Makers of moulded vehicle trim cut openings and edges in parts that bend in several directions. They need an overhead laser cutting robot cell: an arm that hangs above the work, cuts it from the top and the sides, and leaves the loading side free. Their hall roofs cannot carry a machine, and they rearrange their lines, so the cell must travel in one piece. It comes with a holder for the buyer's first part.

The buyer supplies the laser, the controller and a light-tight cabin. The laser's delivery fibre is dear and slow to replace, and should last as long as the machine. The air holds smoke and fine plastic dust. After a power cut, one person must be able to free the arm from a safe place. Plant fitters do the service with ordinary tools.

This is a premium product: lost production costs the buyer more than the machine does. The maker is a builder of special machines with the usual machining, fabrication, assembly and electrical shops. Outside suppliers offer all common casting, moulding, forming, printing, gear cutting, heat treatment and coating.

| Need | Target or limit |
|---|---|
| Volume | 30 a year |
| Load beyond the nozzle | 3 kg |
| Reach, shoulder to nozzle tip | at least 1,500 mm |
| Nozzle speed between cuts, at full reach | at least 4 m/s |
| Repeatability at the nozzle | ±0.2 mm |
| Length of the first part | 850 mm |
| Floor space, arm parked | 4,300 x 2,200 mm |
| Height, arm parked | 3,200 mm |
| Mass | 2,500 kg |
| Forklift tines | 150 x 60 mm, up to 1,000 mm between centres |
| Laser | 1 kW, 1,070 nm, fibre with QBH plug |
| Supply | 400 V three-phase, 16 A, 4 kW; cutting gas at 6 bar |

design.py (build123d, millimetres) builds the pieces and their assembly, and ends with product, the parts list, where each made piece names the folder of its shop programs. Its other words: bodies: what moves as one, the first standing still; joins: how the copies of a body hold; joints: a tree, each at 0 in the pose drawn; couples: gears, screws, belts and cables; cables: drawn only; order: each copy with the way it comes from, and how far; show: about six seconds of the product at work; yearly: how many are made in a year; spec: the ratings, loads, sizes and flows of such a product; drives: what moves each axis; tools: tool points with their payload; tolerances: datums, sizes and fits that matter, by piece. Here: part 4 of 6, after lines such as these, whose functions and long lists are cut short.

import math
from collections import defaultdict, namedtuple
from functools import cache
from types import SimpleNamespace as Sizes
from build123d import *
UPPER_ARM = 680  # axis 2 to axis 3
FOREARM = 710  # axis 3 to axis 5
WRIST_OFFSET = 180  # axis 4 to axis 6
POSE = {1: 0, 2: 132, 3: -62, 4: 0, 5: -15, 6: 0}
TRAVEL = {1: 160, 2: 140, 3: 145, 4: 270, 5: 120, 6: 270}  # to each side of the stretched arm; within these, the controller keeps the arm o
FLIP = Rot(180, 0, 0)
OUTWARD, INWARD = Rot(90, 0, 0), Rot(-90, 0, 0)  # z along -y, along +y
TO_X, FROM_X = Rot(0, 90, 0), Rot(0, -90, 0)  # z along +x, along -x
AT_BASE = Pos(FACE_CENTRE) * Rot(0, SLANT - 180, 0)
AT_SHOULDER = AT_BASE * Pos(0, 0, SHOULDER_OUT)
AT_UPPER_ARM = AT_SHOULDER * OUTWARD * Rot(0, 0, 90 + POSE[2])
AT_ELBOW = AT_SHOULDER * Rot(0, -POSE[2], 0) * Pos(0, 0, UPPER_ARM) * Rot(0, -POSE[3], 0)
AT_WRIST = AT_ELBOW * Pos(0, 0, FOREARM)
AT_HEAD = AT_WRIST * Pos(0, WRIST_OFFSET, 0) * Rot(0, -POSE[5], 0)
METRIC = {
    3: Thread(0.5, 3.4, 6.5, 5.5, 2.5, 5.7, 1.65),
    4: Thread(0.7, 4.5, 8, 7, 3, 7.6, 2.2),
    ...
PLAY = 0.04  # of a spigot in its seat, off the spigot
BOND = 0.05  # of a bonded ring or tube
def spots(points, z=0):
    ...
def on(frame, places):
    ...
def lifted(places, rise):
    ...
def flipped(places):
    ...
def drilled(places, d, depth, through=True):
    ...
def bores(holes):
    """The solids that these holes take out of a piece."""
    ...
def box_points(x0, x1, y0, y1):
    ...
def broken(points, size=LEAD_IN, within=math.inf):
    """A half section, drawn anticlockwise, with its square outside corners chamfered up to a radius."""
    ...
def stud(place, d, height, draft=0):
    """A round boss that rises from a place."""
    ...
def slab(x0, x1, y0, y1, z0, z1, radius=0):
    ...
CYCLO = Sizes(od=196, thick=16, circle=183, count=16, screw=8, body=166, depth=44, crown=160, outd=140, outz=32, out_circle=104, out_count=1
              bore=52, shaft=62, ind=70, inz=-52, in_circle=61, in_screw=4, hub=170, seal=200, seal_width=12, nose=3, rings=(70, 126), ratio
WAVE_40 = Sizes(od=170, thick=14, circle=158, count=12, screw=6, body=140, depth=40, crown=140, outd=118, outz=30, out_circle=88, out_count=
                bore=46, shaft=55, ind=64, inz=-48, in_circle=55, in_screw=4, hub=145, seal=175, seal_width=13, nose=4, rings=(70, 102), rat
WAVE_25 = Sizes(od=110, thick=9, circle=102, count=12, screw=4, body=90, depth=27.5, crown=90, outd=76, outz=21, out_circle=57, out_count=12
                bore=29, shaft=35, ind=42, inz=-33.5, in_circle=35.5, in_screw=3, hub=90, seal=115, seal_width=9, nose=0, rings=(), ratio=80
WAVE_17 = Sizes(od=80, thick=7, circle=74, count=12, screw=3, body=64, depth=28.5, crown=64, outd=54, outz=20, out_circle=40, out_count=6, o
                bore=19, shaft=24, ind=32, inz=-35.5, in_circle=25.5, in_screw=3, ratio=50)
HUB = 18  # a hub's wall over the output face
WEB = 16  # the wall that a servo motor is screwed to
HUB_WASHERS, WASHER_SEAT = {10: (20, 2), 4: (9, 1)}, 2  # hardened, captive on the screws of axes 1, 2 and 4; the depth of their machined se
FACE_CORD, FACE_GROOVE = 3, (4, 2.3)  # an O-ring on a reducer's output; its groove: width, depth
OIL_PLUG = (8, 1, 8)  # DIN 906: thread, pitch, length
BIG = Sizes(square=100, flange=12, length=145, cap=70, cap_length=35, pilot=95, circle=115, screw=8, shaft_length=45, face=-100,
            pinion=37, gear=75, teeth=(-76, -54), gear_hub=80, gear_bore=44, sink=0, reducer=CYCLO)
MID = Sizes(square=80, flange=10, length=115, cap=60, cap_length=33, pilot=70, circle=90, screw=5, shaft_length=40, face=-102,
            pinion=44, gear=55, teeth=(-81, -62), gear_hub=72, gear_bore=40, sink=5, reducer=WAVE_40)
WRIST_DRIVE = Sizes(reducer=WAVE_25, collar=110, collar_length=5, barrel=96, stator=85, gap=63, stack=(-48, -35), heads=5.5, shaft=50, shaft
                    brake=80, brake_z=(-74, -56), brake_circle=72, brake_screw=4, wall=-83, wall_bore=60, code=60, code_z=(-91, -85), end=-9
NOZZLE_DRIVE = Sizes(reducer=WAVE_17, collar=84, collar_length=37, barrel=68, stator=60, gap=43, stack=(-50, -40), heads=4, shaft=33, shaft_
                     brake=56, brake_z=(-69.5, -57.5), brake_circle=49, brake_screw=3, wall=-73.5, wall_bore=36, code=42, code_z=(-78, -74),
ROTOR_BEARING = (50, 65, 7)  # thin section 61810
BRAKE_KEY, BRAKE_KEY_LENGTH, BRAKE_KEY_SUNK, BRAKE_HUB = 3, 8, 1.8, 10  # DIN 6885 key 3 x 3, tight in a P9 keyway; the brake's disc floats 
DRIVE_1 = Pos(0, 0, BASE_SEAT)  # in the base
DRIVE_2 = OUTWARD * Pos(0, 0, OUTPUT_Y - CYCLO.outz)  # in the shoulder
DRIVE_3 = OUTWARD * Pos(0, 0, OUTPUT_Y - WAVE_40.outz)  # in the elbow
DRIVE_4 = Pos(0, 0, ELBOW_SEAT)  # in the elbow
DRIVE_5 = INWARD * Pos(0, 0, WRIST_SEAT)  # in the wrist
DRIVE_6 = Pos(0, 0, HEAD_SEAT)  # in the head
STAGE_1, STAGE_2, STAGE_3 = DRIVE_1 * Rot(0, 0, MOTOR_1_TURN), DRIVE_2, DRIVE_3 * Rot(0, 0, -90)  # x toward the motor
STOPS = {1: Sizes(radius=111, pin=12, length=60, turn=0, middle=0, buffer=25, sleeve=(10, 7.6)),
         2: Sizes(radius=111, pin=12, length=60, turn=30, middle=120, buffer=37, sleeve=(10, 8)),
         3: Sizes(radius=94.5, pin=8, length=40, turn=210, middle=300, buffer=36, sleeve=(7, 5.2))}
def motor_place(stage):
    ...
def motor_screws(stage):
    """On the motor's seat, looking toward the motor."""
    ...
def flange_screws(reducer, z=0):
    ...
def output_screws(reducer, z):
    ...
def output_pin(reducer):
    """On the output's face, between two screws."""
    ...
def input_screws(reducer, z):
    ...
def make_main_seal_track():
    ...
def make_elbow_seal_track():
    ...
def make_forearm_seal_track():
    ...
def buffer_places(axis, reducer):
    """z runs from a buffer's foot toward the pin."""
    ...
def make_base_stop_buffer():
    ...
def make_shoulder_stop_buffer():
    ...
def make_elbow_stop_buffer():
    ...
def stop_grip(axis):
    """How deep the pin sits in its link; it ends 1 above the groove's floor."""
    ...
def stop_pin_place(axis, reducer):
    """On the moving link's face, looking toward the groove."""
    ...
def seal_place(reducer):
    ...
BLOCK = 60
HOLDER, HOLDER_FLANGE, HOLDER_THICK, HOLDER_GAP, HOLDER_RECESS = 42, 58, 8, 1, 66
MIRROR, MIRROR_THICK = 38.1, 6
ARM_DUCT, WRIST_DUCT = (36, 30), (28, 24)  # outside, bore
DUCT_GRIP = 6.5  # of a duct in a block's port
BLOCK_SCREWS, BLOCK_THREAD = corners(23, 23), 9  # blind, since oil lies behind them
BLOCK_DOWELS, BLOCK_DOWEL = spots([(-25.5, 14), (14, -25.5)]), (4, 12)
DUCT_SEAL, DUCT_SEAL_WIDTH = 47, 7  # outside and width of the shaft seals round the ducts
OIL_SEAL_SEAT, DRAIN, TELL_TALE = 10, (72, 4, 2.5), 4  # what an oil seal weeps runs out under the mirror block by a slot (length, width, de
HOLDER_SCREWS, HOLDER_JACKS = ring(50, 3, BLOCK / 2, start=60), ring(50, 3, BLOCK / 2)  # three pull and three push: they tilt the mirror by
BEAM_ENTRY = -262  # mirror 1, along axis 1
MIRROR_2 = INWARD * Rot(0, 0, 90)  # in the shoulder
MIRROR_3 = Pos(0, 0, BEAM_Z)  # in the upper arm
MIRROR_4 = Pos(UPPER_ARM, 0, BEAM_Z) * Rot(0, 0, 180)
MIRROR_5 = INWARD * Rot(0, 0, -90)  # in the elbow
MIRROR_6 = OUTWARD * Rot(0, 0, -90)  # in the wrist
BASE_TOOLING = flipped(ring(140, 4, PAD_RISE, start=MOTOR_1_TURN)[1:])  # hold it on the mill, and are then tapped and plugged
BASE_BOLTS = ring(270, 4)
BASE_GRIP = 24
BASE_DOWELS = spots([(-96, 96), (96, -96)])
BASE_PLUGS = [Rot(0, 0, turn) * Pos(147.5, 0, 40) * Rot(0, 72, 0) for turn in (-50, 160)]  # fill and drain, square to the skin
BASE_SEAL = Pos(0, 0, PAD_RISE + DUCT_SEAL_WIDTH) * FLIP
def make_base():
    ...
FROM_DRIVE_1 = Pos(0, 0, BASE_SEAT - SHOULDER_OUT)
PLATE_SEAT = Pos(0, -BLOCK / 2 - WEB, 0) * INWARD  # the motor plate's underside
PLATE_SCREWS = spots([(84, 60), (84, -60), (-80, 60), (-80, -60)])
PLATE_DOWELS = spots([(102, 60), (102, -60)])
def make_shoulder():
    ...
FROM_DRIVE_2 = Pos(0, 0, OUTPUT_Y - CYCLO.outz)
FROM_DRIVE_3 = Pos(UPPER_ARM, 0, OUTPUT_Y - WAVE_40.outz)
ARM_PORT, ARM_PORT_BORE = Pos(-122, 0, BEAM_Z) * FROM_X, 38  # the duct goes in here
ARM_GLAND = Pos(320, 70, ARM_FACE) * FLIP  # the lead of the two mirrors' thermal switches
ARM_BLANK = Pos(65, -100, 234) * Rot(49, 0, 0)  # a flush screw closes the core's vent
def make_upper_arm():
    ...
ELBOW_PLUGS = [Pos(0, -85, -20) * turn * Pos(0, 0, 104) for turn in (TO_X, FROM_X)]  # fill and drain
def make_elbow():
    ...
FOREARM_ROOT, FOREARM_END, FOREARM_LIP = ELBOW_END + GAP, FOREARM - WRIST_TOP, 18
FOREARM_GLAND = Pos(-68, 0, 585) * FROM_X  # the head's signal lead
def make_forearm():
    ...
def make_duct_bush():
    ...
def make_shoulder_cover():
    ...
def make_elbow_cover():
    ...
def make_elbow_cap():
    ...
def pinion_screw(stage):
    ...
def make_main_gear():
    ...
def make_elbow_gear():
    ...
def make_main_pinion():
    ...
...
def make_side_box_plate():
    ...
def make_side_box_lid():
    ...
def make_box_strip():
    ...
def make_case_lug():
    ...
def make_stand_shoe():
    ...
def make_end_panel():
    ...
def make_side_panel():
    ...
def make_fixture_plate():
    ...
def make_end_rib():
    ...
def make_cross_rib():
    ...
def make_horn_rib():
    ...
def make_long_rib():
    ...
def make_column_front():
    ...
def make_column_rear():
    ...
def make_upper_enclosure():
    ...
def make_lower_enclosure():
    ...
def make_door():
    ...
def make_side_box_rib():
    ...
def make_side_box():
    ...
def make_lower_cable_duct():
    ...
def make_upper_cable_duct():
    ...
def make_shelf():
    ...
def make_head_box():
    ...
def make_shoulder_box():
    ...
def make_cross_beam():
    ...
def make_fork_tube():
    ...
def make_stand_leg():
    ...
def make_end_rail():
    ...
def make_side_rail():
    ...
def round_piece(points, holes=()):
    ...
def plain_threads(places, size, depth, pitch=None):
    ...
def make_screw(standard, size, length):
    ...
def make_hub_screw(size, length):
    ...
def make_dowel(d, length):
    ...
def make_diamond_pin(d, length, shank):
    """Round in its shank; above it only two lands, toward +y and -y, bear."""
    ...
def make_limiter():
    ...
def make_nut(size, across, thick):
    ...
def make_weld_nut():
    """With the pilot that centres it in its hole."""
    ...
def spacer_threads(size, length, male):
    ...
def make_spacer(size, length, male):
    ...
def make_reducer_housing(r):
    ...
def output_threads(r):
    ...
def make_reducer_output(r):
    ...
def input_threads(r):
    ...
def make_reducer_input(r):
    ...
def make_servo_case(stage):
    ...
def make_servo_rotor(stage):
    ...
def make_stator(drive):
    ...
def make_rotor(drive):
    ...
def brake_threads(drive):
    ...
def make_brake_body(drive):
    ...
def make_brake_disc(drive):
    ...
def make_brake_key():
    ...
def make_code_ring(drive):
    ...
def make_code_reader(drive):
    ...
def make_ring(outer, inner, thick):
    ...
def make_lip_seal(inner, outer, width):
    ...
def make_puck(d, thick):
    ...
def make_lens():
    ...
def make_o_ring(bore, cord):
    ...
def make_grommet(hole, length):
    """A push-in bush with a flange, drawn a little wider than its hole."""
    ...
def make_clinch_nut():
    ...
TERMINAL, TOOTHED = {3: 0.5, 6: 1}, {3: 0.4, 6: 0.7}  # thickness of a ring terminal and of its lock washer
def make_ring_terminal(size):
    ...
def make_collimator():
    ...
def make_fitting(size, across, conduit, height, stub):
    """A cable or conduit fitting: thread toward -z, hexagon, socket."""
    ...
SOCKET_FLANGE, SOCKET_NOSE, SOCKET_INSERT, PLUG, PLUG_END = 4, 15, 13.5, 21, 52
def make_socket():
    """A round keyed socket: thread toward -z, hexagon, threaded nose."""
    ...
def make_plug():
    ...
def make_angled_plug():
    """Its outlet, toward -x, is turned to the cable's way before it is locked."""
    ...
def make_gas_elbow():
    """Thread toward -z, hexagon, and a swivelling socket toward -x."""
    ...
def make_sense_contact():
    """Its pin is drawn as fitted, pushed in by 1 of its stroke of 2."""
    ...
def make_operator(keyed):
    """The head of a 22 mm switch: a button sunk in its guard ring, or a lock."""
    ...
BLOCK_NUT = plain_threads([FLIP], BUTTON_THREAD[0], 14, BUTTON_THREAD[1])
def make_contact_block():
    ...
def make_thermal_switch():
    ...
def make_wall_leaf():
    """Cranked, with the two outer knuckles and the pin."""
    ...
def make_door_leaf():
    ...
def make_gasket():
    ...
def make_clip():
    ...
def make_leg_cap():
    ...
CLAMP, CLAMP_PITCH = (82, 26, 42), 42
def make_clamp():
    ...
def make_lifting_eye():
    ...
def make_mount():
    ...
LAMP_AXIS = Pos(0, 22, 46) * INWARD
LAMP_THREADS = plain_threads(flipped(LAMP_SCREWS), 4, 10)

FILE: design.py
def make_lamp_foot():
    with BuildPart() as foot:
        add([slab(-18, 18, -24, 30, 0, 24, 5), stud(Pos(0, 16, 0), 26, 46), stud(LAMP_AXIS * Pos(0, 0, -19), 32, 40), stud(LAMP_AXIS * Pos(0, 0, 20), 54, 46)])
        add(bores(LAMP_THREADS), mode=Mode.SUBTRACT)
    return foot.part


GRILLE_THICK, GRILLE_THREADS = 11, plain_threads(flipped(GRILLE_SCREWS), 4, 10)


def make_grille():
    with BuildPart() as grille:
        add(slab(-52, 52, -58, 58, 0, GRILLE_THICK, 5))
        add([slab(-36, 36, y - 2, y + 2, 0, GRILLE_THICK) for y in range(-40, 41, 10)], mode=Mode.SUBTRACT)
        add(bores(GRILLE_THREADS), mode=Mode.SUBTRACT)
    return grille.part


CONNECTOR_THREADS = plain_threads(flipped(CONNECTOR_SCREWS), 4, 10)


def make_connector():
    with BuildPart() as connector:
        add([slab(-48, 48, -32, 32, 0, 8, 5), slab(-36, 36, -28, 28, 8, 52, 8), slab(-41, 41, -20, 20, 8, 22, 3)])
        add(slab(-31, 31, -23, 23, 36, 52, 5), mode=Mode.SUBTRACT)
        add(bores(CONNECTOR_THREADS), mode=Mode.SUBTRACT)
    return connector.part


UNIT_FOOT = 3


def make_unit(height, stacks):
    """A case on a foot plate, with round coils or terminals on it."""
    with BuildPart() as unit:
        add([slab(-45, 45, -78, 78, 0, UNIT_FOOT, 4), slab(-45, 45, -58, 58, UNIT_FOOT, height, 3)])
        add([stud(Pos(0, y, height), d, tall) for y, d, tall in stacks])
        add(bores(both_faces(UNIT_SCREWS, 5, UNIT_FOOT)), mode=Mode.SUBTRACT)
    return unit.part


def make_brake_board():
    with BuildPart() as board:
        add(slab(-BOARD[0] / 2, BOARD[0] / 2, -BOARD[1] / 2, BOARD[1] / 2, 0, BOARD_THICK))
        add(bores(drilled(lifted(BOARD_SCREWS, BOARD_THICK), 3.2, BOARD_THICK)), mode=Mode.SUBTRACT)
    return board.part


# ---------------------------------------------------------------- Pieces
ORANGE, WHITE, BLACK, GREY, ANODISED = "#e2601f paint", "#dedad0 paint", "#202224 paint", "#9a9185 paint", "#1b1c1e anodised"
STEEL, THIN, ALLOY, CAST = "mild steel S235", "steel DC01", "aluminium 6061-T6", "aluminium A356"
PIECES, SHAPES = {}, {}


def threads(female, male):
    listed = [{"male": False, "d": h.d, "pitch": h.pitch, "from": list(h.at.position), "to": list((h.at * Pos(0, 0, -h.depth)).position)} for h in female]
    listed += [{"male": True, "d": d, "pitch": pitch, "from": [0, 0, z0], "to": [0, 0, z1]} for d, pitch, z0, z1 in male]
    return {"threads": listed} if listed else {}


def made(maker, material, finish, female=(), male=()):
    folder = maker.__name__.removeprefix("make_")
    name = folder.replace("_", " ").capitalize()
    PIECES[name], SHAPES[name] = {"folder": folder, "material": material, "finish": finish, **threads(female, male)}, maker


def bought(name, sold_as, maker, *sizes, female=(), male=(), **more):
    PIECES[name], SHAPES[name] = {"bought": sold_as, **more, **threads(female, male)}, lambda: maker(*sizes)
    return name


for maker in (make_base, make_shoulder):
    made(maker, "ductile iron", ORANGE)
for maker in (make_upper_arm, make_elbow, make_forearm):  # solution treated and aged to T6 before they are machined
    made(maker, CAST, ORANGE)
for maker in (make_shoulder_cover, make_elbow_cover, make_elbow_cap):
    made(maker, "PA12", ORANGE)
made(make_conduit_sleeve, "PA12", "#7d868a paint")
made(make_round_cap, ALLOY, ORANGE)
made(make_wrist_cover, ALLOY, "brass")
for maker in (make_main_gear, make_elbow_gear, make_main_pinion, make_elbow_pinion):
    made(maker, "alloy steel 42CrMo4", "blackened steel")
for maker in (make_main_seal_track, make_elbow_seal_track, make_forearm_seal_track):
    made(maker, "alloy steel 42CrMo4", "bright steel")
for maker in (make_base_stop_buffer, make_shoulder_stop_buffer):
    made(maker, "stainless steel 304", "stainless steel")
made(make_elbow_stop_buffer, STEEL, "zinc steel")
for maker in (make_wrist_winding_liner, make_nozzle_winding_liner):
    made(maker, "phenolic laminate", "#8a5a2b plastic")
for maker in (make_wrist_rotor_shaft, make_nozzle_rotor_shaft):
    made(maker, "stainless steel 303", "stainless steel")
for maker in (make_motor_plate, make_wrist_motor_housing, make_wrist_body, make_head_body, make_mirror_holder, make_collimator_pedestal, make_sleeve_post, make_duct_bush):
    made(maker, ALLOY, "aluminium")
for maker in (make_nozzle_motor_housing, make_gas_collar, make_mirror_block, make_entry_duct, make_axis_1_duct, make_joint_duct,
              make_upper_arm_duct, make_forearm_duct, make_wrist_duct):
    made(maker, ALLOY, ANODISED)
made(make_gas_tube, "stainless steel 304", "stainless steel")
made(make_nozzle_body, ALLOY, ANODISED, female=NOZZLE_THREADS)
made(make_lens_retainer, ALLOY, ANODISED, male=[(*RETAINER_THREAD, RETAINER_FOOT, RETAINER_RELIEF[1])])
made(make_focus_sleeve, ALLOY, ANODISED, female=FOCUS_HOLES, male=[(*FOCUS_THREAD, FOCUS_TOP, FOCUS_RELIEF[1])])
made(make_nozzle_cone, "brass C360", "#1b1c1e nickel", female=CONE_HOLES)
made(make_nozzle_tip, "copper", "copper", male=[(*TIP_THREAD, *TIP_THREAD_SPAN)])
for maker in (make_deck, make_side_plate, make_end_plate, make_cross_beam, make_fork_tube, make_lug, make_mount_plate, make_pad, make_column_front, make_column_rear,
              make_diaphragm, make_near_cheek, make_far_cheek, make_head_top_plate, make_head_back_plate, make_head_floor_plate, make_head_roof_plate,
              make_bulkhead, make_gusset, make_gusset_lid, make_case_lug):
    made(maker, STEEL, WHITE)
made(make_foot_flange, STEEL, "#c9c7c4 paint")
made(make_mounting_plate, STEEL, "#8d8b88 paint")
for maker in (make_upper_enclosure, make_lower_enclosure, make_door, make_shelf, make_end_panel, make_side_panel, make_motor_hatch):
    made(maker, THIN, WHITE)
for maker in (make_head_box, make_head_box_lid, make_shoulder_box, make_side_box, make_side_box_lid):
    made(maker, THIN, BLACK)
for maker in (make_side_box_plate, make_side_box_rib):
    made(maker, STEEL, BLACK)
made(make_top_cover, THIN, GREY)
for maker in (make_lower_cable_duct, make_upper_cable_duct):
    made(maker, THIN, "#8b8e91 paint")
made(make_box_strip, "stainless steel 304", "stainless steel")
for maker in (make_stand_leg, make_end_rail, make_side_rail):
    made(maker, "aluminium 6063-T6", "aluminium")
made(make_stand_shoe, ALLOY, "aluminium")
for maker in (make_fixture_plate, make_end_rib, make_cross_rib, make_horn_rib, make_long_rib):
    made(maker, STEEL, "#2e3134 paint")
made(make_brake_board, "FR4", "green")

for kind, r, sold_as, grams in (
        ("Main", CYCLO, "cycloidal reducer, hollow unit 200 with crossed roller bearing, 63 to 1, 890 N m, bore 52", (9600, 3100, 900)),
        ("Elbow", WAVE_40, "strain wave reducer, hollow unit 40 with crossed roller bearing, 80 to 1, 206 N m, bore 46", (4900, 1500, 650)),
        ("Wrist", WAVE_25, "strain wave reducer, hollow unit 25 with crossed roller bearing, 80 to 1, 63 N m, bore 29", (1450, 440, 170)),
        ("Nozzle", WAVE_17, "strain wave reducer, hollow unit 17 with crossed roller bearing, 50 to 1, 16 N m, bore 19", (720, 220, 90))):
    bought(f"{kind} reducer housing", sold_as, make_reducer_housing, r, material="alloy steel", finish="grey steel", grams=grams[0])
    bought(f"{kind} reducer output", sold_as, make_reducer_output, r, material="bearing steel", finish="bright steel", grams=grams[1], female=output_threads(r))
    bought(f"{kind} reducer input", sold_as, make_reducer_input, r, material="alloy steel", finish="bright steel", grams=grams[2], female=input_threads(r))
for kind, stage, sold_as, grams in (
        ("Main", BIG, "AC servo motor 400 V 2 kW, 6.4 N m, 100 flange, with shaft seal, 24 V brake 8 N m and multi-turn absolute encoder", (4300, 1500)),
        ("Elbow", MID, "AC servo motor 400 V 1 kW, 3.2 N m, 80 flange, with shaft seal, 24 V brake 3.8 N m and multi-turn absolute encoder", (2600, 900))):
    bought(f"{kind} motor stator", sold_as, make_servo_case, stage, material="aluminium, silicon steel, copper", finish="black paint", grams=grams[0])
    bought(f"{kind} motor rotor", sold_as, make_servo_rotor, stage, material="steel with neodymium magnets", finish="bright steel", grams=grams[1])
for kind, drive, motor, brake, grams in (  # stock stacks, wound and bored to order
        ("Wrist", WRIST_DRIVE, "85 x 13, bore 50, 1.1 N m", "1.5 N m", (260, 130, 300, 60, 35)), ("Nozzle", NOZZLE_DRIVE, "60 x 10, bore 33, 0.45 N m", "0.4 N m", (110, 55, 95, 25, 14))):
    motor, brake = f"frameless torque motor {motor}, 400 V winding", f"spring-applied hollow brake {brake}, 24 V, keyed bore {drive.shaft}"
    encoder = f"magnetic encoder ring and reader {drive.code}, bore {drive.shaft}, multi-turn absolute 18 bit, two-wire link"
    bought(f"{kind} motor stator", motor, make_stator, drive, material="laminated silicon steel, copper", finish="copper", grams=grams[0])
    bought(f"{kind} motor rotor", motor, make_rotor, drive, material="steel ring with neodymium magnets", finish="nickel", grams=grams[1])
    bought(f"{kind} brake body", brake, make_brake_body, drive, material="mild steel S235", finish="zinc steel", grams=grams[2], female=brake_threads(drive))
    bought(f"{kind} brake disc", brake, make_brake_disc, drive, material="steel hub with linings", finish="blackened steel", grams=grams[3])
    bought(f"{kind} encoder ring", encoder, make_code_ring, drive, material="mild steel S235", finish="blackened steel", grams=grams[4])
    bought(f"{kind} encoder reader", encoder, make_code_reader, drive, material="zinc die casting", finish="zinc", grams=8)
BEARING = "thin section ball bearing 61810-2RS, 50 x 65 x 7, 6.1 kN"
bought("Rotor bearing outer", BEARING, make_ring, ROTOR_BEARING[1], 57.6, ROTOR_BEARING[2], material="bearing steel", finish="bright steel", grams=30)
bought("Rotor bearing inner", BEARING, make_ring, 57.5, ROTOR_BEARING[0], ROTOR_BEARING[2], material="bearing steel", finish="bright steel", grams=22)
bought("Brake key", f"parallel key DIN 6885 A {BRAKE_KEY} x {BRAKE_KEY} x {BRAKE_KEY_LENGTH}", make_brake_key, material="steel C45", finish="bright steel")
# Shaft seals are drawn as fitted, without the lip's preload and spring; the thinnest is turned to size by their maker
for name, *sizes in (*((f"{kind} lip seal", r.hub, r.seal, r.seal_width) for kind, r in (("Main", CYCLO), ("Elbow", WAVE_40), ("Forearm", WAVE_25))), ("Arm duct seal", ARM_DUCT[0], DUCT_SEAL, DUCT_SEAL_WIDTH),
                     ("Forearm duct seal", WRIST_DUCT[0], ARM_DUCT[0] + BOND, DUCT_SEAL_WIDTH), ("Wrist duct seal", *WRIST_SEAL)):
    bought(name, "radial shaft seal {:.0f} x {:.0f} x {}, FKM".format(*sizes), make_lip_seal, *sizes, material="rubber FKM", finish="#5a3a2a rubber")
bought("Buffer cup", "stop buffer 10 x 7 for M4, steel cup with a polyurethane tyre", round_piece, [(2.2, 0), (5, 0), (5, 7), (3.7, 7), (3.7, CUP_FLOOR), (2.2, CUP_FLOOR)], material="steel", finish="yellow plastic")
bought("Mirror", "laser mirror 38.1 x 6, fused silica, coated for 1070 nm at 45 degrees", make_puck, MIRROR, MIRROR_THICK, material="glass", finish="chrome", grams=15)
bought("Cover glass", "cover slide {} x {}, fused silica".format(*COVER_GLASS), make_puck, *COVER_GLASS, material="glass", finish="clear", grams=3.3)
bought("Glass keeper", f"sprung push-in optic retaining ring for a bore of {GLASS_BORE:g}", make_ring, GLASS_BORE + 2 * PLAY, 19, PUSH_RING, material="stainless steel 301", finish="stainless steel")
bought("Nozzle insulator", "ceramic nozzle holder M20 x 1 to M14 x 1, bore 10, with a neck that breaks at 10 N m", round_piece, INSULATOR_PROFILE, material="glass ceramic", finish="white ceramic", grams=9,
       male=[(*thread, *span) for thread, span in zip((INSULATOR_THREAD, CONE_THREAD), INSULATOR_SPANS)])
bought("Sense contact", "insulated sprung sliding contact M6, gold, stroke 2, with coaxial socket", make_sense_contact, material="brass", finish="nickel", grams=5, male=[(6, 1, 0, -5)])
bought("Lens", f"plano-convex lens {LENS}, focal length 127, fused silica", make_lens, material="glass", finish="clear", grams=3)
for name, *sizes in (("Lens ring", *LENS_RING[:2]), ("Glass ring", COVER_GLASS[0], 2), ("Cone ring", 25, 2), ("Collar ring", *COLLAR_RING), ("Holder ring", 38, 2), ("Gear case ring", *CASE_RING),
                     *((f"Output ring {bore}", bore, FACE_CORD) for bore in sorted({*CYCLO.rings, *WAVE_40.rings}))):
    bought(name, "ORING {}x{}".format(*sizes), make_o_ring, *sizes)
bought("Setting screw", f"set screw M3 x {SETTER} with nylon tip and locking patch", make_screw, "ISO4026", 3, SETTER, material="stainless steel A2", finish="stainless steel", male=[(3, 0.5, 0, -SETTER)])
bought("Thermal switch", "screw-in thermal switch M8, opens at 80 C, 24 V", make_thermal_switch, material="brass", finish="brass", grams=9, male=[(8, 1.25, 0, -10)])
bought("Oil plug", "taper screw plug DIN906 M8x1, steel, hexagon socket 4", make_screw, "ISO4026", *OIL_PLUG[::2], material="steel", finish="zinc steel", male=[(*OIL_PLUG[:2], 0, -OIL_PLUG[2])])
for name, size, length in (("Hub screw", 10, 35), ("Forearm screw", 4, 25)):
    bought(name, "socket cap screw M{} x {}, 10.9, with captive hardened washer {} x {} and thread lock".format(size, length, *HUB_WASHERS[size]), make_hub_screw, size, length,
           material="alloy steel", finish="blackened steel", male=[(size, METRIC[size].pitch, 0, HUB_WASHERS[size][1] - length)])
bought("Collimator", "water-cooled fibre collimator with QBH socket and centring screws, 1 kW, beam 7 mm", make_collimator, material="aluminium", finish="aluminium", grams=1300, male=[(*PEDESTAL_THREAD[:2], 0, -12)])
HEIGHT_SENSOR = "capacitive height sensor amplifier 24 V, 0.1 to 10 mm, with tip-touch and broken-nozzle contact"
bought("Sensor stem", HEIGHT_SENSOR, round_piece, [(0, -10), (6, -10), (6, 0), (19, 0), (19, 16), (15, 20), (15, 46), (20, 52), (20, 58), (0, 58)], material="aluminium", finish="chrome", grams=120, male=[(12, 1.5, 0, -10)])
bought("Sensor case", HEIGHT_SENSOR, round_piece, broken(box_points(0, 31, 58, 152), 3), material="aluminium", finish="#dba6c6 paint", grams=260)
bought("Tip sensor", "optical tip sensor M20, 24 V", round_piece, broken([(0, -16), (10, -16), (10, 0), (15, 0), (15, 42), (0, 42)]), material="brass", finish="#7a5c48 plastic", grams=70, male=[(20, 1.5, 0, -16)])
bought("Conduit fitting", "conduit fitting M32 x 1.5 for corrugated conduit 30", make_fitting, FITTING[0], 40, CONDUIT, 28, 10, material="PA6", finish="black plastic", male=[(*FITTING, 0, -10)])
bought("Fitting nut", "lock nut M32 x 1.5", make_nut, FITTING[0], 38, 6, material="PA6", finish="black plastic", female=plain_threads([Pos(0, 0, 6)], FITTING[0], 6, FITTING[1]))
bought("Fibre fitting", "split conduit fitting M40 x 1.5 for slit corrugated conduit 30", make_fitting, FIBRE_FITTING[0], 46, CONDUIT, 28, 10, material="PA6", finish="black plastic", male=[(*FIBRE_FITTING, 0, -10)])
bought("Fibre fitting nut", "split lock nut M40 x 1.5", make_nut, FIBRE_FITTING[0], 46, 6, material="PA6", finish="black plastic", female=plain_threads([Pos(0, 0, 6)], FIBRE_FITTING[0], 6, FIBRE_FITTING[1]))
bought("Cable gland", "cable gland M20 x 1.5", make_fitting, 20, 25, 14, 22, 9, material="PA6", finish="black plastic", male=[(20, 1.5, 0, -9)])
bought("Metal gland", "cable gland M20 x 1.5, brass", make_fitting, 20, 25, 14, 22, 9, material="brass", finish="nickel", male=[(20, 1.5, 0, -9)])
bought("Gland nut", "lock nut M20 x 1.5", make_nut, 20, 26, 5, material="PA6", finish="black plastic", female=plain_threads([Pos(0, 0, 5)], 20, 5, 1.5))
bought("Lead gland", "cable gland M10 x 1, brass", make_fitting, 10, 12, 5, 14, 7, material="brass", finish="nickel", male=[(10, 1, 0, -7)])
bought("Vent plug", "breather plug M20 x 1.5, brass", make_fitting, 20, 24, 6, 14, 9, material="brass", finish="nickel", male=[(20, 1.5, 0, -9)])
HYBRID = "keyed M17 hybrid motor {}, 3 poles and earth 630 V 8 A, 5 signal poles 60 V"
bought("Motor socket", HYBRID.format("socket"), make_socket, material="brass", finish="nickel", grams=24, male=[(*SOCKET_THREAD, 0, -9), (*SOCKET_THREAD, SOCKET_FLANGE, SOCKET_NOSE)])
for name, kind, maker in (("Motor plug", "plug", make_plug), ("Angled motor plug", "angled plug", make_angled_plug)):
    bought(name, HYBRID.format(f"{kind} for cable 8"), maker, material="brass", finish="nickel", grams=55,
           female=plain_threads([Pos(0, 0, SOCKET_FLANGE + 2) * FLIP], SOCKET_THREAD[0], SOCKET_NOSE - SOCKET_FLANGE - 2, SOCKET_THREAD[1]))
bought("Lead clip", "cable clip for 13 mm, screw M5", make_clip, material="PA6", finish="black plastic")
for name, maker in (("Hinge wall leaf", make_wall_leaf), ("Hinge door leaf", make_door_leaf)):
    bought(name, "cranked screw-on enclosure hinge 50, 180 degrees", maker, material="zinc die casting", finish="black paint")
for name, sold_as, keyed, finish in (("Release button", "guarded push button head 22 mm, spring return", False, "#2456a8 plastic"), ("Release key switch", "key switch head 22 mm, two positions", True, "chrome")):
    bought(name, sold_as, make_operator, keyed, material="zinc die casting", finish=finish, grams=40, male=[(*BUTTON_THREAD, 0, -14)])
bought("Contact block", "contact block for 22 mm heads, 2 NO and 2 NC, 24 V 3 A inductive, with ring nut", make_contact_block, material="PA6 V0", finish="black plastic", grams=45, female=BLOCK_NUT)
bought("Door gasket", f"self-adhesive foam strip 10 x {GASKET}, laid as a frame", make_gasket, material="foam EPDM", finish="black rubber")
bought("Leg cap", "ribbed end cap for square tube 40 x 40 x 4", make_leg_cap, material="PE", finish="black plastic")
bought("Gas fitting", "push-in fitting M10 x 1 for 6 mm tube, with thread sealant", make_fitting, 10, 12, 6, 16, 7, material="brass", finish="nickel", male=[(10, 1, 0, -7)])
bought("Gas elbow", "swivel push-in elbow M6 for 6 mm tube, with thread sealant", make_gas_elbow, material="brass", finish="nickel", male=[(*ELBOW_THREAD, 0, -5)])
bought("Conduit clamp", "twin clamp for corrugated conduit 30, one screw M8", make_clamp, material="PA6-GF30", finish="black plastic")  # two halves with ribs that lie in the corrugations
bought("Port plug", "sealing plug 38", round_piece, [(16.2, -9), (18.5, -9), (19.7, -7), (19.7, 0), (22.5, 0), (22.5, 3), (0, 3), (0, 0), (16.2, 0)], material="rubber NBR", finish=ORANGE)
bought("Compression limiter", "flanged compression limiter for M8, 12 x 10", make_limiter, material="steel", finish="zinc steel")
bought("Rail sleeve", "spacer sleeve {} x {} x {}".format(*RAIL_SLEEVE), make_ring, *RAIL_SLEEVE, material="aluminium", finish="aluminium")
bought("Nut M6", "ISO4032 M6", make_nut, 6, 10, 5.2)
bought("Nut M8", "ISO4032 M8", make_nut, 8, 13, 6.5)

bought("Lock nut M20", "ISO4035 M20", make_nut, 20, 30, 10)
bought("Weld nut", "hexagon weld nut DIN 929 M16", make_weld_nut, material=STEEL, finish=WHITE, female=plain_threads([Pos(0, 0, 13)], 16, 13))
bought("Clinch nut", "CLINCH M4", make_clinch_nut)
bought("Earth stud", "weld stud ISO 13918 PT M6 x 12", round_piece, [(0, 0), (3.75, 0), (3.75, STUD_FLANGE), (3, STUD_FLANGE), (3, 12), (0, 12)], material=STEEL, finish="copper", male=[(6, 1, STUD_FLANGE, 12)])
for size, wire, grams, washer in ((3, "0.5-1.5", 0.3, 6), (6, "4-6", 1.9, 11)):
    bought(f"Ring terminal M{size}", f"crimp ring terminal M{size}, bare, {wire} mm2", make_ring_terminal, size, material="copper, tinned", finish="tin", grams=grams)
    bought(f"Toothed washer M{size}", f"toothed lock washer DIN 6798 for M{size}", make_ring, washer, size + 0.4, TOOTHED[size], material="spring steel", finish="zinc steel")  # drawn flat
for hole in (NARROW_WAY, CABLE_WAY, WIDE_WAY):
    bought(f"Grommet {hole}", f"push-in cable grommet for a {hole} mm hole, 14 long", make_grommet, hole, 14, material="rubber NBR", finish="black rubber")
bought("Lifting eye", "swivel lifting eye M16, 1.5 t", make_lifting_eye, material="alloy steel", finish="#f07a40 paint", male=[(16, 2, 0, -27)])
bought("Levelling mount", "machine levelling mount 150, spindle M20, 20 kN", make_mount, material="cast iron", finish="white paint", grams=3200, male=[(20, 2.5, 80, MOUNT_TOP + 50)])
LAMP_NAME = "signal lamp 54, yellow, 24 V 2 W, with wall foot"
bought("Lamp foot", LAMP_NAME, make_lamp_foot, material="PC", finish="black plastic", grams=90, female=LAMP_THREADS)
bought("Lamp lens", LAMP_NAME, round_piece, box_points(0, 27, 66, 116), material="PC", finish="#f2cf1d plastic", grams=50)
bought("Lamp cap", LAMP_NAME, round_piece, broken(box_points(0, 27, 116, 142), 3), material="PC", finish="black plastic", grams=20)
bought("Filter grille", "enclosure filter grille 104 x 116", make_grille, material="ABS V0", finish="#c8c6c2 plastic", female=GRILLE_THREADS)
bought("Supply connector", "heavy modular bulkhead connector for power, signals and gas, 400 V 16 A", make_connector, material="aluminium", finish="#77716c paint", grams=320, female=CONNECTOR_THREADS)
bought("Power supply", "enclosed power supply 400 V to 24 V 10 A, with fuse", make_unit, 110, [(40, 14, 10), (-40, 14, 10)], material="aluminium", finish="aluminium", grams=950)
bought("Safety relay", "two-channel safety relay 24 V, force-guided contacts 6 A, instant and delayed, with feedback loop", make_unit, 100, [(40, 14, 10), (0, 14, 10), (-40, 14, 10)],
       material="PC V0", finish="#e8c51c plastic", grams=450)
bought("Release battery", "24 V buffer module 5 A, with charger and sealed lead battery 1.2 Ah", make_unit, 110, [(40, 14, 10), (-40, 14, 10)], material="aluminium", finish="black paint", grams=1900)
bought("Gas filter", "compressed air filter set 10 bar, 500 l/min: coalescing 0.01 micron and activated carbon", make_unit, 40, [(28, 44, 60), (-28, 44, 60)], material="aluminium", finish="aluminium", grams=900)
bought("Valve block", "gas and purge valve block 24 V with regulator and pressure switch", make_unit, 45, [(38, 30, 60), (0, 30, 60), (-38, 34, 80)], material="aluminium", finish="aluminium", grams=1500)

# ---------------------------------------------------------------- Putting it together
PLACES, BODIES, JOINS, COUPLES, JOINTS, DRIVES = defaultdict(list), defaultdict(list, frame=[]), [], [], [], []
UP, DOWN = (0, 0, 1), (0, 0, -1)


def point(place):
    return [round(v, 4) for v in place.position]


def along(place, sign=1):
    return [round(sign * v, 6) for v in place.z_axis.direction]


def back(place):
    return along(place, -1)


def join(kind, *pairs):
    # Dowels, bearings and seals are drawn at the nominal size of their seats; the interference is in their own tolerances
    JOINS.extend([a, b, kind] for firsts, seconds in pairs for a in firsts for b in seconds)


class Bench:
    """A run of assembly steps. Copies go to the body named last."""

    def __init__(self, name=None, body="frame"):
        self.name, self.body, self.steps = name, body, []

    def copies(self, piece, places, body=None):
        places = places if isinstance(places, list) else [places]
        names = [f"{piece}-{len(PLACES[piece]) + k + 1}" for k in range(len(places))]
        PLACES[piece] += places
        BODIES[body or self.body] += names
        return names

    def step(self, names, way, travel):
        self.steps.append({"put": list(names), "from": list(way), "travel": travel})
        return names

    def put(self, piece, places, way=None, travel=60, body=None):
        first = places[0] if isinstance(places, list) else places
        return self.step(self.copies(piece, places, body), way or along(first), travel)

    def unit(self, place, way, travel, *parts):
        """The parts of one bought unit, as (piece, body) or (piece, body, its own place)."""
        names = [self.copies(piece, own[0] if own else place, body) for piece, body, *own in parts]
        self.step([name for name, in names], way, travel)
        return names

    def add(self, bench, way, travel):
        self.steps += [{"group": bench.name, "steps": bench.steps}, {"put": [f"@{bench.name}"], "from": list(way), "travel": travel}]

    def screws(self, places, grip, size, length, standard="ISO4762", deep=0, locked=True):
        """Screws into these places, through a piece of that thickness that may lie deep in a housing. Button screws that stand still need no lock."""
        kind = {"ISO4762": "Screw", "ISO7380": "Button screw", "ISO4026": "Set screw"}[standard]
        lock = ", thread lock" * (locked and (standard != "ISO7380" or self.body != "frame"))
        name = bought(f"{kind} M{size}x{length}{lock}", f"{standard} M{size}x{length}", make_screw, standard, size, length)
        return self.put(name, lifted(places, grip), travel=length + deep + 2)

    def dowels(self, places, sunk_by, d, length):
        return self.put(bought(f"Dowel {d}x{length}", f"ISO2338 {d}x{length}", make_dowel, d, length), lifted(places, -sunk_by), travel=sunk_by + 2)

    def diamond_pin(self, host, place, sunk_by, d, length):
        """Set in retaining compound, with its lands toward the place's y."""
        name = bought(f"Diamond pin {d}x{length}", f"relieved locating pin {d} x {length}, hardened", make_diamond_pin, d, length, sunk_by, material="bearing steel", finish="bright steel")
        join("glue", (host, self.put(name, place * Pos(0, 0, -sunk_by), travel=sunk_by + 2)))

    def stop_pin(self, host, frame, number, reducer):
        """Set in retaining compound."""
        stop = STOPS[number]
        name = bought(f"Stop pin {stop.pin}x{stop.length}", f"hardened ground pin {stop.pin} g6 x {stop.length}, steel", make_dowel, stop.pin - PLAY / 2, stop.length, material="bearing steel", finish="bright steel")
        join("glue", (host, self.put(name, frame * stop_pin_place(number, reducer) * Pos(0, 0, -stop_grip(number)), travel=stop.length)))

    def clocking_pin(self, host, frame, reducer):
        self.diamond_pin(host, frame * output_pin(reducer) * FLIP, reducer.pin + 2, reducer.pin, 2 * reducer.pin + 4)

    def hub_seals(self, host, kind, frame, reducer):
        """The lip seal's track, set in a compound that also seals it, and the O-rings of the hub's face."""
        join("glue", (host, self.put(f"{kind} seal track", frame, back(frame), 20)))
        for bore in reducer.rings:
            self.put(f"Output ring {bore}", frame * Pos(0, 0, reducer.outz + FACE_GROOVE[1] / 2), back(frame), 20)

    def hub_screws(self, frame, deep, name="Hub screw", reducer=CYCLO):
        self.put(name, on(frame, output_screws(reducer, reducer.outz + HUB - WASHER_SEAT)), travel=40 + deep)

    def oil_plugs(self, places):
        for place in places:
            self.put("Oil plug", place * Pos(0, 0, -0.5), travel=12)

    def oil_seal(self, host, place):
        """Its open side lies on the floor of its seat, toward the oil."""
        join("press", (host, self.put("Arm duct seal", place, travel=15)))

    def coupling(self, place, plug="Motor plug"):
        self.put("Motor socket", place, travel=15)
        self.put(plug, place, travel=15)

    def terminal(self, place, size):
        """A ring terminal on bare metal, and its lock washer; gives the place of their screw or nut."""
        self.put(f"Ring terminal M{size}", place, travel=20)
        self.put(f"Toothed washer M{size}", place * Pos(0, 0, TERMINAL[size]), travel=20)
        return place * Pos(0, 0, TERMINAL[size] + TOOTHED[size])

    def earth(self, place, size, length):
        self.screws([self.terminal(place, size)], 0, size, length, locked=False)

    def locators(self, host, frame, places, sunk_by, d, length):
        """A dowel, and a diamond pin with its lands across the line between the two."""
        first, second = places
        line = second.position - first.position
        join("press", (host, self.dowels([frame * first], sunk_by, d, length)))
        self.diamond_pin(host, frame * second * Rot(0, 0, math.degrees(math.atan2(line.Y, line.X))), sunk_by, d, length)

    def spacers(self, places, size, length, male):
        name = f"Spacer M{size}x{length:g}"
        bought(name, f"hexagon standoff M{size} x {length:g}, {'male-female' if male else 'female'}", make_spacer, size, length, male, material="steel", finish="zinc steel",
               female=spacer_threads(size, length, male), male=[(size, METRIC[size].pitch, 0, -male)] * bool(male))
        return self.put(name, places, travel=male + 2)

    def through_wall(self, piece, nut, place):
        """A fitting in a sheet, with its lock nut behind."""
        self.put(piece, place, travel=20)
        self.put(nut, place * Pos(0, 0, -SHEET) * FLIP, travel=16)

    def clamp(self, place, screw=50):
        self.put("Conduit clamp", place, travel=20)
        self.screws([place], CLAMP[2], 8, screw)

    def mirror(self, place):
        """A mirror, bedded on its holder, goes into its block."""
        bench = Bench(f"mirror {len(PLACES['Mirror']) + 1}", self.body)
        join("glue", (bench.put("Mirror holder", place), bench.put("Mirror", place * MIRROR_FACE * Pos(0, 0, -MIRROR_THICK), travel=20)))
        bench.put("Holder ring", place * Pos(0, 0, sum(HOLDER_GROOVE[1:]) / 2), back(place), 45)
        bench.screws(on(place, HOLDER_JACKS), 10, 3, 10, "ISO4026")
        bench.put("Thermal switch", place * Pos(0, 0, HOLDER_TOP), travel=15)
        self.add(bench, along(place), 50)
        self.screws(on(place, HOLDER_SCREWS), HOLDER_GAP + HOLDER_THICK, 3, 14)

    def block(self, place, seals=(), host=None, path=None, travel=90):
        """A mirror block, with the seals of the ducts that turn in it; one that has a host is dowelled to it."""
        if host:
            self.locators(host, place * Pos(0, 0, -BLOCK / 2), BLOCK_DOWELS, BLOCK_DOWEL[1] / 2, *BLOCK_DOWEL)
        bench = Bench(f"mirror block {len(PLACES['Mirror block']) + 1}", self.body)
        block = bench.put("Mirror block", place)
        for seal, turn in seals:
            join("press", (block, bench.put(seal, place * turn * Pos(0, 0, BLOCK / 2 - DUCT_SEAL_WIDTH), travel=10)))
        self.add(bench, along(place), travel)
        if path:
            self.steps[-1] = {"put": self.steps[-1]["put"], "path": path}
        self.screws(on(place, BLOCK_SCREWS), BLOCK_GRIP - BLOCK / 2, 4, 55)


def hinge(name, parent, child, place, reach=None):
    JOINTS.append({"name": name, "type": "hinge", "on": parent, "moves": child, "at": point(place), "axis": along(place), **({"range": reach} if reach else {})})


def axis(number, parent, child, place):
    hinge(f"axis {number}", parent, child, place, [-TRAVEL[number] - POSE[number], TRAVEL[number] - POSE[number]])


def reducer_unit(bench, kind, number, place, stage_place, way, travel, host, driven, fast):
    """The three parts of a reducer, its input's hinge, and its ratio."""
    r = {"Main": CYCLO, "Elbow": WAVE_40, "Wrist": WAVE_25, "Nozzle": WAVE_17}[kind]
    _, output, shaft = bench.unit(place, way, travel, (f"{kind} reducer housing", host), (f"{kind} reducer output", driven, OUTPUT_PLACES[number]), (f"{kind} reducer input", fast, stage_place))
    hinge(fast, host, fast, place)
    COUPLES.append({"follows": fast, "drive": f"axis {number}", "ratio": r.ratio * (1 if number in (3, 5) else -1), "between": shaft + output, "unit": True})


def servo_drive(bench, link, kind, stage, number, place, stage_place, driven, rating):
    """Axes 1 to 3: reducer with its gear, lip seal, buffers, and the motor with its pinion."""
    r, fast, rotor_body = stage.reducer, f"axis {number} input", f"axis {number} rotor"
    gearing = Bench(f"reducer {number}", fast)
    reducer_unit(gearing, kind, number, place, stage_place, along(place), 10, bench.body, driven, fast)
    gear = gearing.put(f"{kind} gear", stage_place, back(place), 10)
    gearing.screws(on(stage_place, input_screws(r, stage.teeth[0] + stage.sink)), 0, r.in_screw, 30 if stage is BIG else 35, deep=stage.sink)
    bench.add(gearing, along(place), 130)
    bench.screws(on(place, flange_screws(r)), r.thick, r.screw, 35 if stage is BIG else 30)
    join("press", (link, bench.put(f"{kind} lip seal", place * seal_place(r), travel=20)))
    join("glue", (link, bench.put(f"{('Base', 'Shoulder', 'Elbow')[number - 1]} stop buffer", on(place, buffer_places(number, r)), along(place), 15)))
    motor, at = Bench(f"motor {number}", rotor_body), stage_place * motor_place(stage)
    meshed = at * Rot(0, 0, 0 if stage.pinion % 2 else 180 / stage.pinion)
    stator, rotor = motor.unit(at, along(at), 10, (f"{kind} motor stator", bench.body), (f"{kind} motor rotor", rotor_body, meshed))
    wheel = motor.put(f"{kind} pinion", meshed, travel=60)
    motor.screws([meshed * pinion_screw(stage)], 0, 5, 6, "ISO4026")
    bench.add(motor, back(at), 170)
    bench.screws(on(stage_place, motor_screws(stage)), stage.flange, stage.screw, 25)
    hinge(rotor_body, bench.body, rotor_body, at)
    COUPLES.append({"follows": rotor_body, "drive": fast, "ratio": -stage.gear / stage.pinion, "between": wheel + gear})
    DRIVES.append({"joint": f"axis {number}", "by": stator + rotor, **dict(zip(("rated", "peak", "speed"), rating)), "brake": True})


def cartridge(bench, kind, drive, number, place, driven, rating, left=()):
    """Axes 4 to 6: a housing with bearing, brake, frameless motor and encoder round the reducer's input. Gives the places of the flange screws that are left for later."""
    r, fast, host, way = drive.reducer, f"axis {number} rotor", bench.body, along(place)
    gearing = Bench(f"reducer {number}", fast)
    reducer_unit(gearing, kind, number, place, place, way, 10, host, driven, fast)
    shaft = gearing.put(f"{kind} rotor shaft", place, back(place), 10)
    gearing.screws(on(place, input_screws(r, shaft_screw_z(drive))), 0, r.in_screw, 10 if drive is WRIST_DRIVE else 50)
    stator, rotor = gearing.unit(place, back(place), 70, (f"{kind} motor stator", host), (f"{kind} motor rotor", fast))
    join("press", (shaft, gearing.put("Brake key", place * keyway_floor(drive), travel=6)))
    case = Bench(f"cartridge {number}", host)
    housing = case.put(f"{kind} motor housing", place)
    if drive is WRIST_DRIVE:
        outer, inner = case.unit(place * Pos(0, 0, drive.brake_z[0] - ROTOR_BEARING[2]), way, 90, ("Rotor bearing outer", host), ("Rotor bearing inner", fast))
        join("press", (housing, outer), (shaft, inner))
    case.unit(place, way, 90, (f"{kind} brake body", host), (f"{kind} brake disc", fast))
    case.screws(on(place, brake_screws(drive, drive.wall)), 0, drive.brake_screw, 16 if drive is WRIST_DRIVE else 8)
    liner = case.put(f"{kind} winding liner", place, travel=60)
    case.add(gearing, way, 100)
    _, code = case.unit(place, back(place), 20, (f"{kind} encoder reader", host), (f"{kind} encoder ring", fast))
    case.screws(on(place, reader_screws(drive, drive.wall)), READER_THICK, 3, 10 if drive is WRIST_DRIVE else 8, "ISO7380")
    case.earth(place * housing_earth(drive), 3, 4 if drive is NOZZLE_DRIVE else 8)
    join("glue", (housing, stator + liner), (shaft, rotor + code))
    bench.add(case, way, 140)
    flange = on(place, flange_screws(r, r.thick))
    bench.screws([spot for k, spot in enumerate(flange) if k not in left], 0, r.screw, 22 if drive is WRIST_DRIVE else 50)
    DRIVES.append({"joint": f"axis {number}", "by": stator + rotor, **dict(zip(("rated", "peak", "speed"), rating)), "brake": True})
    return [flange[k] for k in left]


OUTPUT_PLACES = {1: AT_BASE * DRIVE_1, 2: AT_UPPER_ARM * FROM_DRIVE_2, 3: AT_UPPER_ARM * FROM_DRIVE_3, 4: AT_ELBOW * DRIVE_4, 5: AT_HEAD * FROM_DRIVE_5, 6: AT_HEAD * DRIVE_6}
axis(1, "frame", "shoulder", AT_BASE)
axis(2, "shoulder", "upper arm", AT_SHOULDER * DRIVE_2)
axis(3, "upper arm", "elbow", AT_ELBOW * DRIVE_3)
axis(4, "elbow", "forearm", AT_ELBOW * DRIVE_4)
axis(5, "forearm", "head", AT_WRIST * Pos(0, WRIST_OFFSET) * OUTWARD)
axis(6, "head", "nozzle", AT_HEAD * DRIVE_6)
cell = Bench()

# Platform: MAG fillet welds
deck = cell.put("Deck", Pos(0, 0, UNDER_DECK))
beams = cell.put("Cross beam", [Pos(x, 0, UNDER_DECK - CROSS_BEAM.height / 2) * OUTWARD for x in BEAM_XS], DOWN)
skirts = cell.put("Side plate", [Pos(0, y) * OUTWARD for y in (SKIRT - DECK_Y, DECK_Y)], DOWN, 150)
forks = cell.put("Fork tube", [Pos(x, 0, FORK_Z) * OUTWARD for x in FORK_XS], DOWN, 150)
ends = cell.put("End plate", [Pos(x, 0) * TO_X * Rot(0, 0, 90) for x in (DECK_X[0], DECK_X[1] - SKIRT)], DOWN, 150)
join("weld", (deck, beams + skirts + ends), (skirts, beams + forks + ends))
for skirt, sign in zip(skirts, (-1, 1)):
    join("weld", ([skirt], cell.put("Lug", [Pos(x - sign * LUG_THICK / 2, sign * DECK_Y) * Rot(0, 0, sign * 90) * OUTWARD for x in LUG_XS], (0, sign, 0))))
for x, y in MOUNTS:
    join("weld", ([beams[BEAM_XS.index(x)]], cell.put("Mount plate", spots([(x, y), (x, -y)], MOUNT_TOP), DOWN)))
pad = cell.put("Pad", Pos(0, 0, DECK_TOP))
join("weld", (deck, pad))
for k, place in enumerate(spots([(x, sign * y) for x, y in MOUNTS for sign in (1, -1)])):
    mount = Bench(f"mount {k + 1}")
    mount.put("Levelling mount", place)
    mount.put("Lock nut M20", place * Pos(0, 0, MOUNT_TOP - 10), travel=70)
    cell.add(mount, DOWN, 60)

# Column and head: MAG fillet welds; the two long seams are ground flush. The welded head is stress-relieved, and its three seats are machined in line.
column = Bench("column")
column_front = column.put("Column front", FRONT_PLACE)
join("weld", (column_front, column.put("Diaphragm", [Pos(0, 0, z) for z in DIAPHRAGM_ZS], (1, 0, 0), 220)))
EYE_NUTS = flipped(lifted(EYES, -PLATE))
join("weld", (column_front, column.put("Weld nut", EYE_NUTS[0], travel=220)))
half = Bench("column's rear half")
column_rear = half.put("Column rear", REAR_PLACE)
join("weld", (column_rear, half.put("Weld nut", EYE_NUTS[1], travel=20)))
column.add(half, (1, 0, 0), 220)
FOOT_PLACE = Pos(0, 0, DECK_TOP + PAD_THICK)
join("weld", (column_front, column_rear), (column.put("Foot flange", FOOT_PLACE, DOWN), column_front + column_rear))
head = Bench("column head")
far_cheek = head.put("Far cheek", FAR_CHEEK_PLACE)
TOWARD = (0, -1, 0)
top_plate = head.put("Head top plate", HEAD_TOP_PLACE, TOWARD)
bulkhead = head.put("Bulkhead", AT_BASE * Pos(0, 0, BULKHEAD_Z), TOWARD, 320)
back_plate = head.put("Head back plate", AT_BASE * Pos(0, 0, -HEAD_LENGTH), TOWARD, 320)
webs = head.put("Head floor plate", Pos(0, 0, HEAD_FLOOR), TOWARD) + head.put("Head roof plate", Pos(0, 0, COLUMN_TOP - PLATE), TOWARD)
cheeks = far_cheek + head.put("Near cheek", CHEEK_PLACE)
mounting_plate = head.put("Mounting plate", AT_BASE * Pos(0, 0, -FACE_THICK))
join("weld", (cheeks, top_plate + back_plate + webs + mounting_plate), (top_plate, bulkhead + back_plate + mounting_plate), (cheeks[1:], bulkhead))
column.add(head, (-1, 0, 0), 60)
join("weld", (column_front, cheeks + webs))
for cheek_copy, place, sign in zip(cheeks[::-1], GUSSET_PLACES, (-1, 1)):
    lids = column.put("Gusset lid", [Pos(0, 0, z) * (Pos(0, 0, GUSSET_THICK) * FLIP if sign < 0 else Pos()) for z in (HEAD_FLOOR, COLUMN_TOP - GUSSET_THICK)], (0, sign, 0))
    join("weld", (lids, [cheek_copy] + column_front + column.put("Gusset", place, (-0.6, 0.8 * sign, 0))))
cell.add(column, UP, 60)
join("press", (pad, cell.dowels(on(FOOT_PLACE, FOOT_DOWELS), 25, 16, 50)))
cell.steps[-1]["travel"] = 60
cell.screws(on(FOOT_PLACE, FOOT_BOLTS), FOOT_GRIP, 16, 40, deep=FOOT_THICK)
cell.screws(on(FOOT_PLACE, FOOT_JACKS), FOOT_THICK, 12, 30, "ISO4026")
for host, place, hole in ((column_front, FRONT_WAY, WIDE_WAY), (column_rear, REAR_WAY, WIDE_WAY), (top_plate, HEAD_WAY, NARROW_WAY)):
    join("press", (host, cell.put(f"Grommet {hole}", place, travel=20)))

# Base with drive 1
cell.locators(mounting_plate, AT_BASE, BASE_DOWELS, 18, 10, 30)
foot = Bench("base")
base = foot.put("Base", AT_BASE)
foot.oil_seal(base, AT_BASE * BASE_SEAL)
foot.oil_plugs(on(AT_BASE, BASE_TOOLING + BASE_PLUGS))
servo_drive(foot, base, "Main", BIG, 1, AT_BASE * DRIVE_1, AT_BASE * STAGE_1, "shoulder", (690, 1500, 170))
cell.add(foot, along(AT_BASE), 200)
cell.screws(on(AT_BASE, BASE_BOLTS), BASE_GRIP, 16, 50)

# Shoulder with drive 2
turret = Bench("shoulder", "shoulder")
shoulder = turret.put("Shoulder", AT_SHOULDER)
turret.stop_pin(shoulder, AT_SHOULDER * FROM_DRIVE_1, 1, CYCLO)
turret.clocking_pin(shoulder, OUTPUT_PLACES[1], CYCLO)
turret.hub_seals(shoulder, "Main", OUTPUT_PLACES[1], CYCLO)
cell.add(turret, along(AT_BASE), 30)
cell.body = "shoulder"
cell.hub_screws(OUTPUT_PLACES[1], 430)
cell.locators(shoulder, AT_SHOULDER * PLATE_SEAT, PLATE_DOWELS, 12, 8, 24)
UNDER_BLOCK = Pos(0, 0, -BLOCK / 2 - OIL_SEAL_SEAT)
gear_case = Bench("gear case", "shoulder")
motor_plate = gear_case.put("Motor plate", AT_SHOULDER * PLATE_SEAT)
gear_case.oil_seal(motor_plate, AT_SHOULDER * MIRROR_2 * UNDER_BLOCK)
gear_case.oil_plugs(on(AT_SHOULDER * PLATE_SEAT, PLATE_PLUGS))
gear_case.put("Gear case ring", AT_SHOULDER * PLATE_SEAT * GEAR_CASE_END * Pos(0, 0, -0.95), travel=10)
cell.add(gear_case, along(AT_SHOULDER * PLATE_SEAT), 180)
cell.screws(on(AT_SHOULDER * PLATE_SEAT, PLATE_SCREWS), WEB, 8, 30)
cell.block(AT_SHOULDER * MIRROR_2, [("Arm duct seal", FLIP)], motor_plate, travel=120)
servo_drive(cell, shoulder, "Main", BIG, 2, AT_SHOULDER * DRIVE_2, AT_SHOULDER * STAGE_2, "upper arm", (690, 1600, 170))
join("glue", (shoulder, cell.put("Axis 1 duct", AT_BASE * Pos(0, 0, BEAM_ENTRY + PORT), back(AT_BASE), 900)))  # the ducts go in dry; compound is wicked into their seats afterwards

# Upper arm
arm = Bench("upper arm", "upper arm")
upper_arm = arm.put("Upper arm", AT_UPPER_ARM)
arm.stop_pin(upper_arm, OUTPUT_PLACES[2], 2, CYCLO)
arm.stop_pin(upper_arm, OUTPUT_PLACES[3], 3, WAVE_40)
arm.clocking_pin(upper_arm, OUTPUT_PLACES[2], CYCLO)
arm.clocking_pin(upper_arm, OUTPUT_PLACES[3], WAVE_40)
arm.hub_seals(upper_arm, "Main", OUTPUT_PLACES[2], CYCLO)
arm.hub_seals(upper_arm, "Elbow", OUTPUT_PLACES[3], WAVE_40)
arm.put("Lead gland", AT_UPPER_ARM * ARM_GLAND, travel=15)
arm.screws([AT_UPPER_ARM * ARM_BLANK], -0.5, 8, 8, "ISO4026")
cell.add(arm, along(AT_UPPER_ARM), 30)
cell.body = "upper arm"
cell.hub_screws(OUTPUT_PLACES[2], 0)

# Elbow with drives 3 and 4, and the forearm
knuckle = Bench("elbow", "elbow")
elbow = knuckle.put("Elbow", AT_ELBOW)
knuckle.oil_seal(elbow, AT_ELBOW * MIRROR_5 * UNDER_BLOCK)
knuckle.oil_plugs(on(AT_ELBOW, ELBOW_PLUGS))
knuckle.block(AT_ELBOW * MIRROR_5, [("Arm duct seal", FLIP), ("Forearm duct seal", TO_X)], elbow, travel=120)
servo_drive(knuckle, elbow, "Elbow", MID, 3, AT_ELBOW * DRIVE_3, AT_ELBOW * STAGE_3, "upper arm", (206, 450, 220))
cartridge(knuckle, "Wrist", WRIST_DRIVE, 4, AT_ELBOW * DRIVE_4, "forearm", (63, 137, 300))
join("press", (elbow, knuckle.put("Forearm lip seal", AT_ELBOW * DRIVE_4 * seal_place(WAVE_25), travel=15)))
tube = Bench("forearm", "forearm")
forearm = tube.put("Forearm", AT_ELBOW)
tube.clocking_pin(forearm, OUTPUT_PLACES[4], WAVE_25)
tube.hub_seals(forearm, "Forearm", OUTPUT_PLACES[4], WAVE_25)
bush = tube.put("Duct bush", OUTPUT_PLACES[4] * Pos(0, 0, WAVE_25.outz), back(AT_ELBOW), 25)
join("glue", (forearm, bush))
tube.put("Lead gland", AT_ELBOW * FOREARM_GLAND, travel=15)
knuckle.body = "forearm"
knuckle.add(tube, along(AT_ELBOW), 30)
knuckle.hub_screws(OUTPUT_PLACES[4], FOREARM - FOREARM_ROOT, "Forearm screw", WAVE_25)  # through the open mouth
join("glue", (bush, knuckle.put("Forearm duct", AT_ELBOW * Pos(0, 0, PORT), travel=FOREARM)))  # its compound sets once the wrist centres its far end
cell.add(knuckle, back(AT_UPPER_ARM), 30)
cell.screws(on(OUTPUT_PLACES[3], output_screws(WAVE_40, WAVE_40.outz)), HUB, 6, 30)
join("glue", (upper_arm, cell.put("Joint duct", on(AT_UPPER_ARM, spots([(0, 0), (UPPER_ARM, 0)], PORT)), travel=250)))
cell.block(AT_UPPER_ARM * MIRROR_4)
ARM_LINE = AT_UPPER_ARM * MIRROR_3 * TO_X
cell.put("Upper arm duct", ARM_LINE * Pos(0, 0, PORT), back(ARM_LINE), 800)  # shut in between its blocks: it is drawn out to reach the screws under it
cell.block(AT_UPPER_ARM * MIRROR_3, path=[[(DUCT_GRIP + 0.2) * v for v in back(ARM_LINE)], [90 * v for v in along(AT_UPPER_ARM)]])

join("press", (upper_arm, cell.put("Port plug", AT_UPPER_ARM * ARM_PORT * Pos(0, 0, 0.6), travel=25)))

# Wrist with drive 5
cell.body = "forearm"
wrist = Bench("wrist", "forearm")
join("press", (wrist.put("Wrist body", AT_WRIST), wrist.put("Wrist duct seal", AT_WRIST * INWARD * Pos(0, 0, WRIST_CELL - WRIST_SEAL[2]), travel=110)))
cups = cartridge(wrist, "Wrist", WRIST_DRIVE, 5, AT_WRIST * DRIVE_5, "head", (63, 137, 360), CUP_SCREWS)
wrist.put("Buffer cup", cups, travel=15)
wrist.screws(cups, CUP_FLOOR, WAVE_25.screw, 25, deep=5)
wrist.mirror(AT_WRIST * MIRROR_6)
wrist.put("Wrist cover", AT_WRIST * WRIST_COVER)
wrist.screws(on(AT_WRIST * WRIST_COVER, DISC_SCREWS), DISC_THICK, 3, 14, "ISO7380")
WRIST_PLUG, WRIST_GAS, HEAD_PLUG = WRIST_SOCKETS[0] * Rot(0, 0, -25), WRIST_SOCKETS[1] * Rot(0, 0, -90), HEAD_SOCKET * Rot(0, 0, 90)  # their outlets lead into the loops over axis 5
for place in (WRIST_WAY, WRIST_SIDE_WAYS[0]):
    wrist.coupling(AT_WRIST * place)
wrist.coupling(AT_WRIST * WRIST_PLUG, "Angled motor plug")
wrist.put("Gas fitting", AT_WRIST * WRIST_SIDE_WAYS[1], travel=15)
wrist.put("Gas elbow", AT_WRIST * WRIST_GAS, travel=15)
cell.add(wrist, along(AT_WRIST), 60)
